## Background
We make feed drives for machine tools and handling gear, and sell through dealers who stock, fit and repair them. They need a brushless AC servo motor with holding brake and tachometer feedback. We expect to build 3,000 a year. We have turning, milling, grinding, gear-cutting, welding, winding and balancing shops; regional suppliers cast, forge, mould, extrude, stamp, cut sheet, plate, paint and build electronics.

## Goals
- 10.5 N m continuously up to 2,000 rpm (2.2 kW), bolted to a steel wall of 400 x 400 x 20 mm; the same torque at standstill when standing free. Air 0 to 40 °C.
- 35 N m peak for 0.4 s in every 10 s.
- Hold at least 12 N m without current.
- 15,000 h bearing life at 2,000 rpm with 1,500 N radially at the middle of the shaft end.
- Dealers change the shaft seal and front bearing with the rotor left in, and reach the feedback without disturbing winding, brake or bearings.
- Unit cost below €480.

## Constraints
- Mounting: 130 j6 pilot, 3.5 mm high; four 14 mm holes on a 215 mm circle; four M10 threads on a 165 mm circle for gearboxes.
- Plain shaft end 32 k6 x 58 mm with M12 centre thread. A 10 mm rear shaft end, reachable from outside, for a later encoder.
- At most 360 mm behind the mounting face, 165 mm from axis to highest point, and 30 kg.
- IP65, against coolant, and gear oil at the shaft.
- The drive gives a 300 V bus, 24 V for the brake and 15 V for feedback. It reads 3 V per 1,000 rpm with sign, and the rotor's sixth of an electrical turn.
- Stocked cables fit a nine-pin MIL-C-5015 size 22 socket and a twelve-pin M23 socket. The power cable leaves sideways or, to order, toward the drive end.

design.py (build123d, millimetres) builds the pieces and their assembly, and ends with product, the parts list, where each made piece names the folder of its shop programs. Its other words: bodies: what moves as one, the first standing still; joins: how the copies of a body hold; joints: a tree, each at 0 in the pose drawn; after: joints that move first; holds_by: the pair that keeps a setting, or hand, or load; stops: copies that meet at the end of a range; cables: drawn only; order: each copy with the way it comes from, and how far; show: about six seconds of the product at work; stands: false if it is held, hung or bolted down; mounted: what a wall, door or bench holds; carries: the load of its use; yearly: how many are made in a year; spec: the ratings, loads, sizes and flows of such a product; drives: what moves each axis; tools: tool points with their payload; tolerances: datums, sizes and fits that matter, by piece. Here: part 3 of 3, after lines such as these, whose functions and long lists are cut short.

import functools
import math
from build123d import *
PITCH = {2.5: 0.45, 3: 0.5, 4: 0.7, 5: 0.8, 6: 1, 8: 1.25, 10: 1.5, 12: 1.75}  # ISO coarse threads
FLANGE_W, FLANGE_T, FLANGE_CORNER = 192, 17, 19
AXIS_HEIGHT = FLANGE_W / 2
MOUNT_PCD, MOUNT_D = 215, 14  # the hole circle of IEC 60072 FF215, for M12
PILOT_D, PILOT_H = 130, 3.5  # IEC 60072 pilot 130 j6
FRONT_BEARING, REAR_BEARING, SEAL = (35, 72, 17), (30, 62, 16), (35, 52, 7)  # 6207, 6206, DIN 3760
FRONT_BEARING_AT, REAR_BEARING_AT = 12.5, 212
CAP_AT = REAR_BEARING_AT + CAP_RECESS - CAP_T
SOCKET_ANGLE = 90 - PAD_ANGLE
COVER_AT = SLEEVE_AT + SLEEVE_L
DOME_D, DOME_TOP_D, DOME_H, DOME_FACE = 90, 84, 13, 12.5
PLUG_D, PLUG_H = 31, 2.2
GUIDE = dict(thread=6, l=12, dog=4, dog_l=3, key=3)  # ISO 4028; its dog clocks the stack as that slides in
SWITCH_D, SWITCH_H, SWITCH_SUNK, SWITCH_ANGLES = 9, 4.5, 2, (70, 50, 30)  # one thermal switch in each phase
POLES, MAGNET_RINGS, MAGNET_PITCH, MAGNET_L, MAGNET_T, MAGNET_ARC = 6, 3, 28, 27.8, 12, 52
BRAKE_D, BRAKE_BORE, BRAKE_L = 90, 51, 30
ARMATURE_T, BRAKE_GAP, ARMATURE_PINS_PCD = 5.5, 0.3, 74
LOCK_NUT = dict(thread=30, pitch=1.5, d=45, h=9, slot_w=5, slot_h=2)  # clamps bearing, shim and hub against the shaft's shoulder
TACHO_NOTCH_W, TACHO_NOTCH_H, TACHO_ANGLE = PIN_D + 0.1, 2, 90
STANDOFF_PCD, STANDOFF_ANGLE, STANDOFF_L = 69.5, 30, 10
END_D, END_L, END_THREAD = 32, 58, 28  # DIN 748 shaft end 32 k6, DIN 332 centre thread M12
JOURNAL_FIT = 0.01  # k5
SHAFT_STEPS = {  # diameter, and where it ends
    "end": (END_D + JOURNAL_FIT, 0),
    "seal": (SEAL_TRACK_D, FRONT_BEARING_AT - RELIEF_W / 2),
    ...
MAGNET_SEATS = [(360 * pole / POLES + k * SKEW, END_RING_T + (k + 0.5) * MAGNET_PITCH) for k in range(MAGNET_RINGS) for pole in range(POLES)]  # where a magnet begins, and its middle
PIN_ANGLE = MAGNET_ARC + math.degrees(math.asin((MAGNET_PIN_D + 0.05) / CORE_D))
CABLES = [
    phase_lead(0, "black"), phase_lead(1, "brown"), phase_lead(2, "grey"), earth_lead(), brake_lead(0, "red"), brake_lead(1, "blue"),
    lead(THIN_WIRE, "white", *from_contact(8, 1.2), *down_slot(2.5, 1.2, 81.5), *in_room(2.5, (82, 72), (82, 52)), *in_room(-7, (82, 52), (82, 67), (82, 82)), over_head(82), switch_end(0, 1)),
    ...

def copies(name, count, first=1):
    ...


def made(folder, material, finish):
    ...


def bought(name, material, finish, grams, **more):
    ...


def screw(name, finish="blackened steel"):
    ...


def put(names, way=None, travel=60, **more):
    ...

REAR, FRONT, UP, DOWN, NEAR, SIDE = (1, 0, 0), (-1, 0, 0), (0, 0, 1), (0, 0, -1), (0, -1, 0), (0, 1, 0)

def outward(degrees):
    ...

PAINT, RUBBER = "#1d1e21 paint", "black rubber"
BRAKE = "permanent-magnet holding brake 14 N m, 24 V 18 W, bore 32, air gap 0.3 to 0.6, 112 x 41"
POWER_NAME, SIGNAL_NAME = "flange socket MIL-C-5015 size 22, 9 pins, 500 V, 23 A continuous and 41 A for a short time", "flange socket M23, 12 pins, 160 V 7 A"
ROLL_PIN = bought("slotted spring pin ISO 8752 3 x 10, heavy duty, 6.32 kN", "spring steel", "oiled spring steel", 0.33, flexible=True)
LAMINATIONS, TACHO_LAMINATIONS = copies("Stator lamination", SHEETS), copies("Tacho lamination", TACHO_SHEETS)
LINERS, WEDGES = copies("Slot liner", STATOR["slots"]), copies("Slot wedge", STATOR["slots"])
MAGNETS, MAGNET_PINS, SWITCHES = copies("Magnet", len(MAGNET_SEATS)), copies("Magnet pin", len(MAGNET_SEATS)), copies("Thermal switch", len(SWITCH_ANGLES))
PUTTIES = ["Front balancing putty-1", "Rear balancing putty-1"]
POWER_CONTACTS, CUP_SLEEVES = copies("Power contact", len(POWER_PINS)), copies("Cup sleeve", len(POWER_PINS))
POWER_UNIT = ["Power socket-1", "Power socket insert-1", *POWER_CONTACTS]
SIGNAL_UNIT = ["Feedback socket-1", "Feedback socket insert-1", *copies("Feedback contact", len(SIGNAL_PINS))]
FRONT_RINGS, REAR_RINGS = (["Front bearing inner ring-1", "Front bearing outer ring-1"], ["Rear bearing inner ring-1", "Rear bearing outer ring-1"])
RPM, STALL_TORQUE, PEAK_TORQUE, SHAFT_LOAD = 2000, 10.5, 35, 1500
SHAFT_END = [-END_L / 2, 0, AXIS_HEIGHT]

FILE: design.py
PILOT_J6, END_K6, FRONT_K5, REAR_K5 = (-0.011, 0.014), (0.002, 0.018), (0.002, 0.013), (0.002, 0.011)  # ISO 286 limits, from the nominal size


def shaft_fit(step, z, limits):
    return {"at": [SHAFT_STEPS[step][0] / 2, 0, z], "size": [round(limit - JOURNAL_FIT, 3) for limit in limits]}


product = {
    "name": "AC servo motor",
    "yearly": 3000,
    "pieces": {
        "Housing": made("housing", "aluminium 6063-T6", PAINT),
        "Flange": made("flange", "aluminium A356", "aluminium"),
        "Rear shield": made("rear_shield", "aluminium A380", PAINT),
        "Collar": made("collar", "aluminium A380", "aluminium"),
        "Sleeve": made("sleeve", "aluminium A380", PAINT),
        "End cover": made("end_cover", "aluminium A380", PAINT),
        "Centre cap": made("centre_cap", "TPE", "#2a2b2c plastic"),
        "Elbow": made("elbow", "aluminium A380", PAINT),
        "Lead grommet": made("lead_grommet", "silicone", "#b5482f plastic"),
        "Rating plate": made("rating_plate", "aluminium 5052-H32", "aluminium"),
        "Stator lamination": made("stator_lamination", "electrical steel M400-50A", "grey steel"),
        "Slot liner": made("slot_liner", "PET", "#efe9d8 plastic"),  # polyester film, class B; the winding's protectors open at its 130 C
        "Slot wedge": made("slot_wedge", "PET", "#efe9d8 plastic"),
        "Lead guard": made("lead_guard", "PET", "#efe9d8 plastic"),
        "Shaft": made("shaft", "steel C45", "ground steel"),
        "Rotor core": made("rotor_core", "structural steel S355", "steel"),
        "End ring": made("end_ring", "aluminium 6061-T6", "aluminium"),
        "Bearing cap": made("bearing_cap", "mild steel S235", "zinc steel"),
        "Tacho carrier": made("tacho_carrier", "aluminium 6061-T6", "aluminium"),
        "Tacho lamination": made("tacho_lamination", "electrical steel M400-50A", "#3d5f8c paint"),
        "Tacho hub": made("tacho_hub", "free-cutting steel 11SMnPb30", "steel"),
        "Feedback board": made("feedback_board", "FR4", "green"),
        "Stator winding": bought("enamelled copper wire 1.0 mm, three in hand, class F, wound as a three-phase motor winding in star, 18 coils of 34 turns, 300 V 11.3 A", "copper", "copper", 4850),
        "Lacing": bought("polyester lacing tape 2 x 0.5", "polyester tape", "#f1ecdc plastic", 3),
        "Thermal switch": bought("bimetal winding protector 9 x 4.5 in an insulating polyester cap for 2 kV, opens at 130 C, 250 V 2.5 A", "PET", "#d9c27a plastic", 1.5),
        "Housing switch": bought("bimetal temperature protector 9 x 4.5 in an insulating polyester cap for 2 kV, opens at 110 C, 250 V 2.5 A", "PET", "#d9c27a plastic", 1.5),  # worked by heat alone
        "Magnet": bought("ferrite arc magnet R52 x R40 x 27.8, 52 degrees, remanence 0.39 T, coercivity 360 kA/m", "ferrite", "#3a3b3e plastic", 68),
        "Bandage": bought("glass banding tape 0.2 mm with epoxy, two layers", "glass tape", "#55583f plastic", 20),
        "Front balancing putty": bought("epoxy balancing putty, class F, 1.3 g", "epoxy", "#7b8a99 plastic", 1.3),
        "Rear balancing putty": bought("epoxy balancing putty, class F, 0.2 g", "epoxy", "#7b8a99 plastic", 0.2),
        "Tacho winding": bought("enamelled copper wire 0.56 mm, wound as a three-phase tachometer winding in star, 9 coils of 28 turns, 3 V per 1000 rpm", "copper", "copper", 47),
        "Tacho magnet": bought("bonded samarium-cobalt ring magnet 37 x 28 x 14, six poles outside, remanence 0.55 T, -0.04 % per K", "samarium cobalt", "#3a3b3e plastic", 37),
        "Hall magnet": bought("ferrite ring magnet 44 x 30 x 4, six poles on one face", "ferrite", "#3a3b3e plastic", 16),
        "Front bearing inner ring": bought("ball bearing 6207-2Z, 35 x 72 x 17", "bearing steel 100Cr6", "steel", 90),
        "Front bearing outer ring": bought("ball bearing 6207-2Z, 35 x 72 x 17", "bearing steel 100Cr6", "steel", 200),
        "Rear bearing inner ring": bought("ball bearing 6206-2Z, 30 x 62 x 16", "bearing steel 100Cr6", "steel", 65),
        "Rear bearing outer ring": bought("ball bearing 6206-2Z, 30 x 62 x 16", "bearing steel 100Cr6", "steel", 135),
        "Wave washer": bought("wave spring washer for bearing 6207, 71.5 x 61 x 0.7, free height 5, 150 N at 3", "spring steel", "bright steel", 6, flexible=True),
        "Shaft seal": bought("rotary shaft seal 35 x 52 x 7, type A, fkm", "rubber FKM", RUBBER, 18),
        "Brake body": bought(BRAKE, "mild steel S235", "zinc steel", 1100),
        "Brake armature": bought(BRAKE, "mild steel S235", "nitrided grey steel", 195),
        "Brake hub": bought(BRAKE, "mild steel S235", "blackened steel", 520),
        "Brake plug": bought("keyed crimp plug, 2 ways, 4 mm pitch, 250 V 5 A", "PA6", "white plastic", 1),
        "Lock nut": bought("self-locking slotted shaft nut KMK 6, M30 x 1.5, 45 x 9", "steel C45", "blackened steel", 57, threads=[
            {"male": False, "d": LOCK_NUT["thread"], "pitch": LOCK_NUT["pitch"], "from": [0, 0, 0], "to": [0, 0, LOCK_NUT["h"]]}]),
        "Core key": bought("parallel key DIN6885 A 10 x 8 x 90, steel C45", "steel C45", "steel", 55),
        "Brake key": bought("parallel key DIN6885 A 10 x 8 x 40, steel C45", "steel C45", "steel", 23.7),
        "Tacho key": bought("parallel key DIN6885 A 5 x 5 x 28, steel C45", "steel C45", "steel", 5.2),
        "Tacho nut": screw("ISO4035 M12x1", "zinc steel"),
        "Standoff": bought("brass spacer bolt M3 x 10 with a 6 mm stud, hexagon 5.5", "brass", "brass", 2.2, threads=[
            {"male": True, "d": 3, "pitch": PITCH[3], "from": [0, 0, 0], "to": [0, 0, -6]},
            {"male": False, "d": 3, "pitch": PITCH[3], "from": [0, 0, STANDOFF_L], "to": [0, 0, STANDOFF_L - 6]}]),
        "Harness header": bought("board header JST B8B-PH-K, 8 ways, 100 V 2 A", "PA6", "white plastic", 0.5),
        "Harness plug": bought("keyed crimp plug JST PHR-8, 100 V 2 A", "PA6", "white plastic", 0.4),
        "Tacho header": bought("board header JST B3B-PH-K, 3 ways, 100 V 2 A", "PA6", "white plastic", 0.2),
        "Tacho plug": bought("keyed crimp plug JST PHR-3, 100 V 2 A", "PA6", "white plastic", 0.2),
        "Power socket": bought(POWER_NAME, "aluminium", "nickel", 22),
        "Power socket insert": bought(POWER_NAME, "PBT-GF30 V0", "black plastic", 17),
        "Power contact": bought(POWER_NAME, "brass", "gold", 1),
        "Cup sleeve": bought("silicone insulating sleeve 2.4 x 0.7 x 6, 4 kV", "silicone", "#b5482f plastic", 0.05),
        "Feedback socket": bought(SIGNAL_NAME, "brass", "nickel", 22),
        "Feedback socket insert": bought(SIGNAL_NAME, "PBT-GF30 V0", "black plastic", 3),
        "Feedback contact": bought(SIGNAL_NAME, "brass", "gold", 0.15),
        "Earth tag": bought("crimp ring terminal 2.5 mm2, M4, bent up 90 degrees, for protective earth", "copper", "tin", 0.8),
        "Earth screw": screw("ISO7045 M4x8", "zinc steel"),
        "Flange O-ring": bought("ORING 162x2.5", "rubber NBR", RUBBER, 3),
        "Shield O-ring": bought("ORING 164x2.5", "rubber NBR", RUBBER, 3),
        "Collar O-ring": bought("ORING 117x2", "rubber NBR", RUBBER, 1.4),
        "Sleeve O-ring": bought("ORING 117x1.5", "rubber NBR", RUBBER, 0.8),
        "Cover O-ring": bought("ORING 110x1.5", "rubber NBR", RUBBER, 0.8),
        "Foot O-ring": bought("ORING 32x1.5", "rubber NBR", RUBBER, 0.23),
        "Power socket O-ring": bought("ORING 34x1.5", "rubber NBR", RUBBER, 0.23),
        "Feedback socket O-ring": bought("ORING 18x1.5", "rubber NBR", RUBBER, 0.13),
        "Roll pin": ROLL_PIN,
        "Tacho pin": ROLL_PIN,
        "Magnet pin": bought("slotted spring pin ISO 13337 5 x 10, light duty", "spring steel", "oiled spring steel", 0.5, flexible=True),
        "Drive pin": bought("grooved pin 2 x 5, round head, steel, ISO 8746", "mild steel", "zinc steel", 0.18),
        "Lock washer M8": bought("spring lock washer M8, DIN 7980, square section, 8.1 x 12.7 x 2", "spring steel", "blackened steel", 1.1),
        "Lock washer M4": bought("spring lock washer M4, DIN 7980, square section, 4.1 x 7 x 1.2", "spring steel", "zinc steel", 0.23),
        "Lock washer M5": bought("spring lock washer M5, DIN 7980, square section, 5.1 x 8.8 x 1.6", "spring steel", "blackened steel", 0.5),
        "Lock washer M12": bought("spring lock washer M12, DIN 7980, square section, 12.2 x 18 x 2.5", "spring steel", "blackened steel", 2.6),
        "Bonded seal": bought("bonded seal M4, 4.1 x 7 x 1, nitrile", "mild steel", "blackened steel", 0.17),
        "Brake shim": bought("shim ring 30 x 42 x 1, steel, DIN 988", "spring steel", "bright steel", 5.3),
        "Guide screw": bought("set screw with dog point ISO 4028 M6 x 12", "alloy steel 42CrMo4", "blackened steel", 1.8, threads=[
            {"male": True, "d": GUIDE["thread"], "pitch": PITCH[GUIDE["thread"]], "from": [0, 0, GUIDE["l"]], "to": [0, 0, GUIDE["dog_l"]]}]),

        # Screws without a lock washer are set with medium threadlocker, which is not listed as a join
        "End ring screw": screw("ISO4762 M4x12"),
        "Main screw": screw("ISO4762 M8x25"),
        "Brake screw": screw("ISO4762 M5x12"),
        "Bearing cap screw": screw("ISO4762 M5x16"),
        "Collar screw": screw("ISO4762 M5x16"),
        "Cover screw": screw("ISO4762 M4x60"),
        "Timing washer": screw("ISO7089 M3", "zinc steel"),
        "Timing screw": screw("ISO4762 M3x8"),
        "Board screw": screw("ISO7045 M3x6", "zinc steel"),
        "Long foot screw": screw("ISO4762 M3x14"),
        "Short foot screw": screw("ISO4762 M3x10"),
        "Power socket screw": screw("ISO7045 M3x8"),
        "Feedback socket screw": screw("ISO4762 M2.5x6"),
    },
    "bodies": {
        "frame": ["Housing-1"],
        "rotor": ["Shaft-1", "Core key-1", "Rotor core-1", *MAGNETS, *MAGNET_PINS, *copies("End ring", 2), "Bandage-1", *PUTTIES, FRONT_RINGS[0], REAR_RINGS[0], "Lock nut-1",
                  "Brake hub-1", "Brake key-1", "Brake shim-1", "Tacho key-1", "Tacho hub-1", "Tacho magnet-1", "Hall magnet-1", "Tacho nut-1",
                  *copies("End ring screw", 6), *copies("Lock washer M4", 6), "Lock washer M12-1"],
        "armature": ["Brake armature-1"],
    },
    "joins": [
        *[[a, b, "weld"] for stack in (LAMINATIONS, TACHO_LAMINATIONS) for a, b in zip(stack, stack[1:])],  # TIG seams in the grooves of both stacks
        *[[sheet, "Housing-1", "press"] for sheet in LAMINATIONS],  # the stack is shrunk in
        *[[part, "Stator winding-1", "glue"] for part in LINERS + WEDGES + SWITCHES],  # impregnating resin
        *[[part, LAMINATIONS[0], "glue"] for part in LINERS],  # the resin bonds them to every sheet
        ["Lead guard-1", "Lacing-2", "glue"],  # the same resin
        ["Housing switch-1", "Housing-1", "glue"], ["Lead grommet-1", "Housing-1", "glue"],  # silicone adhesive
        ["Guide screw-1", "Housing-1", "glue"],  # a thread sealant that bears the heat of shrinking
        *[[tape, "Stator winding-1", "tie"] for tape in copies("Lacing", 2)],
        ["Rotor core-1", "Shaft-1", "press"],  # shrunk on, over its key
        *[[part, "Rotor core-1", "glue"] for part in MAGNETS], *[[pin, "Rotor core-1", "press"] for pin in MAGNET_PINS],
        *[[bead, part, "glue"] for bead, part in zip(PUTTIES, copies("End ring", 2))],
        *[["Bandage-1", part, "glue"] for part in copies("End ring", 2)],  # its epoxy bonds it to the magnets too
        [FRONT_RINGS[0], "Shaft-1", "press"], [REAR_RINGS[0], "Shaft-1", "press"],
        ["Shaft seal-1", "Flange-1", "press"],
        *[[sheet, "Tacho carrier-1", "glue"] for sheet in TACHO_LAMINATIONS],
        ["Tacho winding-1", TACHO_LAMINATIONS[0], "glue"],  # the resin bonds the winding to every sheet
        ["Tacho magnet-1", "Tacho hub-1", "glue"], ["Hall magnet-1", "Tacho hub-1", "glue"],  # both rings are bonded in a jig that clocks their poles to the keyway
        ["Harness header-1", "Feedback board-1", "solder"], ["Tacho header-1", "Feedback board-1", "solder"],
        ["Harness plug-1", "Harness header-1", "press"], ["Tacho plug-1", "Tacho header-1", "press"], ["Brake plug-1", "Brake body-1", "press"],  # the plugs' catches are not drawn
        ["Centre cap-1", "End cover-1", "snap"],
        *[[pin, "Housing-1", "press"] for pin in copies("Drive pin", 2) + copies("Roll pin", 2)], ["Roll pin-3", "Rear shield-1", "press"], ["Tacho pin-1", "Tacho carrier-1", "press"],
        *[[sleeve, contact, "press"] for sleeve, contact in zip(CUP_SLEEVES, POWER_CONTACTS)],
    ],
    "joints": [
        {"name": "shaft", "type": "hinge", "on": "frame", "moves": "rotor", "at": [0, 0, AXIS_HEIGHT], "axis": REAR, "after": {"brake": BRAKE_GAP}},
        # The brake's magnet holds the armature on its poles; at 24 V the coil cancels the magnet, and the leaf spring lifts the armature.
        {"name": "brake", "type": "slide", "on": "rotor", "moves": "armature", "at": [CAP_AT - BRAKE_L, 0, AXIS_HEIGHT], "axis": FRONT, "range": [0, BRAKE_GAP],
         "holds_by": ["Brake armature-1", "Brake body-1"]},
    ],
    "stops": [{"joint": "brake", "at": 0, "between": ["Brake armature-1", "Brake body-1"]}, {"joint": "brake", "at": BRAKE_GAP, "between": ["Brake armature-1", "Brake hub-1"]}],
    "drives": [
        {"joint": "shaft", "by": ["Stator winding-1", "Magnet-1"], "rated": STALL_TORQUE, "peak": PEAK_TORQUE, "speed": 6 * RPM, "brake": True},
    ],
    "tools": [{"on": "Shaft-1", "at": SHAFT_END, "payload_kg": round(SHAFT_LOAD / 9.81)}],
    "cables": CABLES,
    "tolerances": {
        "Flange": {"features": [{"at": [PILOT_D / 2, 0, -PILOT_H / 2], "size": PILOT_J6}]},
        "Shaft": {"features": [shaft_fit("end", -END_L / 2, END_K6), shaft_fit("front bearing", FRONT_BEARING_AT + FRONT_BEARING[2] / 2, FRONT_K5),
                               shaft_fit("rear bearing", REAR_BEARING_AT + REAR_BEARING[2] / 2, REAR_K5)]},
    },
    "order": [
        {"group": "stator", "steps": [
            put(LAMINATIONS[0]), *[put(sheet, REAR, 10) for sheet in LAMINATIONS[1:]],
            put(LINERS, REAR, 90), put("Stator winding-1", in_place="wound"), put(WEDGES, REAR, 120),
            *[put(name, outward(angle), 20) for name, angle in zip(SWITCHES, SWITCH_ANGLES)], put(copies("Lacing", 2), in_place="tied"), put("Lead guard-1", REAR, 30)]},
        {"group": "rotor", "steps": [
            put("Shaft-1"), put(["Core key-1", "Tacho key-1"], SIDE, 30),
            {"group": "core", "steps": [put("Rotor core-1"), *[put(pin, outward(angle + PIN_ANGLE), 20) for pin, (angle, _) in zip(MAGNET_PINS, MAGNET_SEATS)]]},
            put("@core", REAR, 270), put("End ring-1", FRONT, 130), put(copies("Lock washer M4", 3), FRONT, 20), put(copies("End ring screw", 3), FRONT, 30),
            *[put(name, outward(angle + MAGNET_ARC / 2), 30) for name, (angle, _) in zip(MAGNETS, MAGNET_SEATS)], put("End ring-2", REAR, 180),
            put(copies("Lock washer M4", 3, 4), REAR, 20), put(copies("End ring screw", 3, 4), REAR, 30), put("Bandage-1", in_place="wound"),
            put("Brake key-1", NEAR, 20), put(["Brake hub-1", "Brake armature-1"], REAR, 160),
            put(PUTTIES[0], FRONT, 20), put(PUTTIES[1], REAR, 8),  # the rotor is balanced on its journals, with a dummy for the tachometer's hub
            put(FRONT_RINGS, FRONT, 100),
            {"group": "brake", "steps": [put("Bearing cap-1"), put("Brake body-1", FRONT, 20), put(copies("Lock washer M5", 4), FRONT, 40), put(copies("Brake screw", 4), FRONT, 40)]},
            put("@brake", REAR, 150), put("Brake shim-1", REAR, 110), put(REAR_RINGS, REAR, 110), put("Lock nut-1", REAR, 100),  # here a feeler gauge reaches the brake's gap all round
            {"group": "shield", "steps": [put("Rear shield-1"), put("Shield O-ring-1", FRONT, 20), put("Collar O-ring-1", REAR, 20), put("Roll pin-3", REAR, 20)]},
            put("@shield", REAR, 130), put(copies("Lock washer M5", 3, 5), REAR, 30), put(copies("Bearing cap screw", 3), REAR, 30)]},
        {"group": "flange", "steps": [put("Flange-1"), put("Flange O-ring-1", REAR, 30), put("Wave washer-1", REAR, 40)]},
        {"group": "tacho stator", "steps": [
            put(TACHO_LAMINATIONS[0]), *[put(sheet, REAR, 10) for sheet in TACHO_LAMINATIONS[1:]], put("Tacho winding-1", in_place="wound"),
            {"group": "carrier", "steps": [put("Tacho carrier-1"), put("Tacho pin-1", outward(TACHO_ANGLE), 20)]}, put("@carrier", FRONT, 40), put(copies("Standoff", 3), REAR, 20)]},
        {"group": "tacho rotor", "steps": [put("Tacho hub-1"), put("Tacho magnet-1", FRONT, 30), put("Hall magnet-1", REAR, 20)]},
        {"group": "board", "steps": [put("Feedback board-1"), put(["Harness header-1", "Tacho header-1"], REAR, 20)]},
        {"group": "power socket", "steps": [put(POWER_UNIT), put(CUP_SLEEVES, SIDE, 20)]},
        {"group": "sleeve", "steps": [put("Sleeve-1"), put("Sleeve O-ring-1", FRONT, 20)]},
        {"group": "cover", "steps": [put("End cover-1"), put("Cover O-ring-1", FRONT, 20)]},
        put("Housing-1"), put(copies("Roll pin", 1), FRONT, 20), put("Roll pin-2", REAR, 20), put("Guide screw-1", DOWN, 20),
        put("@stator", REAR, 180), put("Housing switch-1", REAR, 40), put("@rotor", REAR, 270),
        put(copies("Lock washer M8", 4), REAR, 30), put(copies("Main screw", 4), REAR, 40),
        put("@flange", FRONT, 100),  # it slides over the outer ring of the front bearing, and comes off without it
        put(copies("Lock washer M8", 4, 5), FRONT, 30), put(copies("Main screw", 4, 5), FRONT, 40), put("Shaft seal-1", FRONT, 70),
        put("Collar-1", REAR, 100), put(copies("Lock washer M5", 4, 8), REAR, 50), put(copies("Collar screw", 4), REAR, 60),
        put("@tacho stator", REAR, 90), put(copies("Timing washer", 3), REAR, 50), put(copies("Timing screw", 3), REAR, 50),
        put("@tacho rotor", REAR, 80), put("Lock washer M12-1", REAR, 40), put("Tacho nut-1", REAR, 40),
        put("@board", REAR, 45), put(copies("Board screw", 3), REAR, 20),
        put("Feedback socket O-ring-1", outward(SOCKET_ANGLE), 30), put(SIGNAL_UNIT, outward(SOCKET_ANGLE), 30), put(copies("Feedback socket screw", 4), outward(SOCKET_ANGLE), 30),
        put(["Harness plug-1", "Tacho plug-1"], REAR, 20),
        put("Brake plug-1", UP, 50), put("Lead grommet-1", UP, 20), put("Earth tag-1", UP, 20), put("Lock washer M4-7", UP, 20), put("Earth screw-1", UP, 20),
        put("Foot O-ring-1", UP, 20), put("Elbow-1", UP, 20), put(copies("Long foot screw", 2), UP, 60),
        # The front foot screws go in sideways through their slots, and are turned with a ball-end key at 16 degrees.
        put("Short foot screw-1", path=[[0, 0, 10.2], [15, 0, 0]]), put("Short foot screw-2", path=[[0, 0, 10.2], [-15, 0, 0]]),
        put("Power socket O-ring-1", NEAR, 30), put("@power socket", NEAR, 50), put(copies("Power socket screw", 4), NEAR, 30),
        put("@sleeve", REAR, 60), put("@cover", REAR, 30), put(copies("Bonded seal", 4), REAR, 20), put(copies("Cover screw", 4), REAR, 70), put("Centre cap-1", REAR, 20),
        put("Rating plate-1", UP, 20), put(copies("Drive pin", 2), UP, 20),
    ],
    "show": [
        {"move": {"brake": BRAKE_GAP}, "seconds": 0.5},
        {"move": {"shaft": 1080}, "seconds": 2.5},
        {"move": {"shaft": 990}, "seconds": 0.7},
        {"move": {"shaft": 0}, "seconds": 2},
        {"move": {"brake": 0}, "seconds": 0.5},
    ],
    "carries": [{"on": ["Shaft-1"], "newtons": SHAFT_LOAD}],
    "stands": False,
    "mounted": ["Flange-1"],
    "spec": {
        "grams": 26700,
        "size": [COVER_AT + DOME_FACE + PLUG_H + END_L, FLANGE_W, None],
        "volts": 300, "watts": 2200, "ip": 65,
        "mates": [["Flange-1", f"PCD {MOUNT_PCD}"], ["Shaft-1", "M12"]],
        "loads": [{"on": "Shaft-1", "newtons": SHAFT_LOAD, "way": [0, 0, -1], "at": SHAFT_END}, {"joint": "shaft", "newton_metres": PEAK_TORQUE}],
    },
}
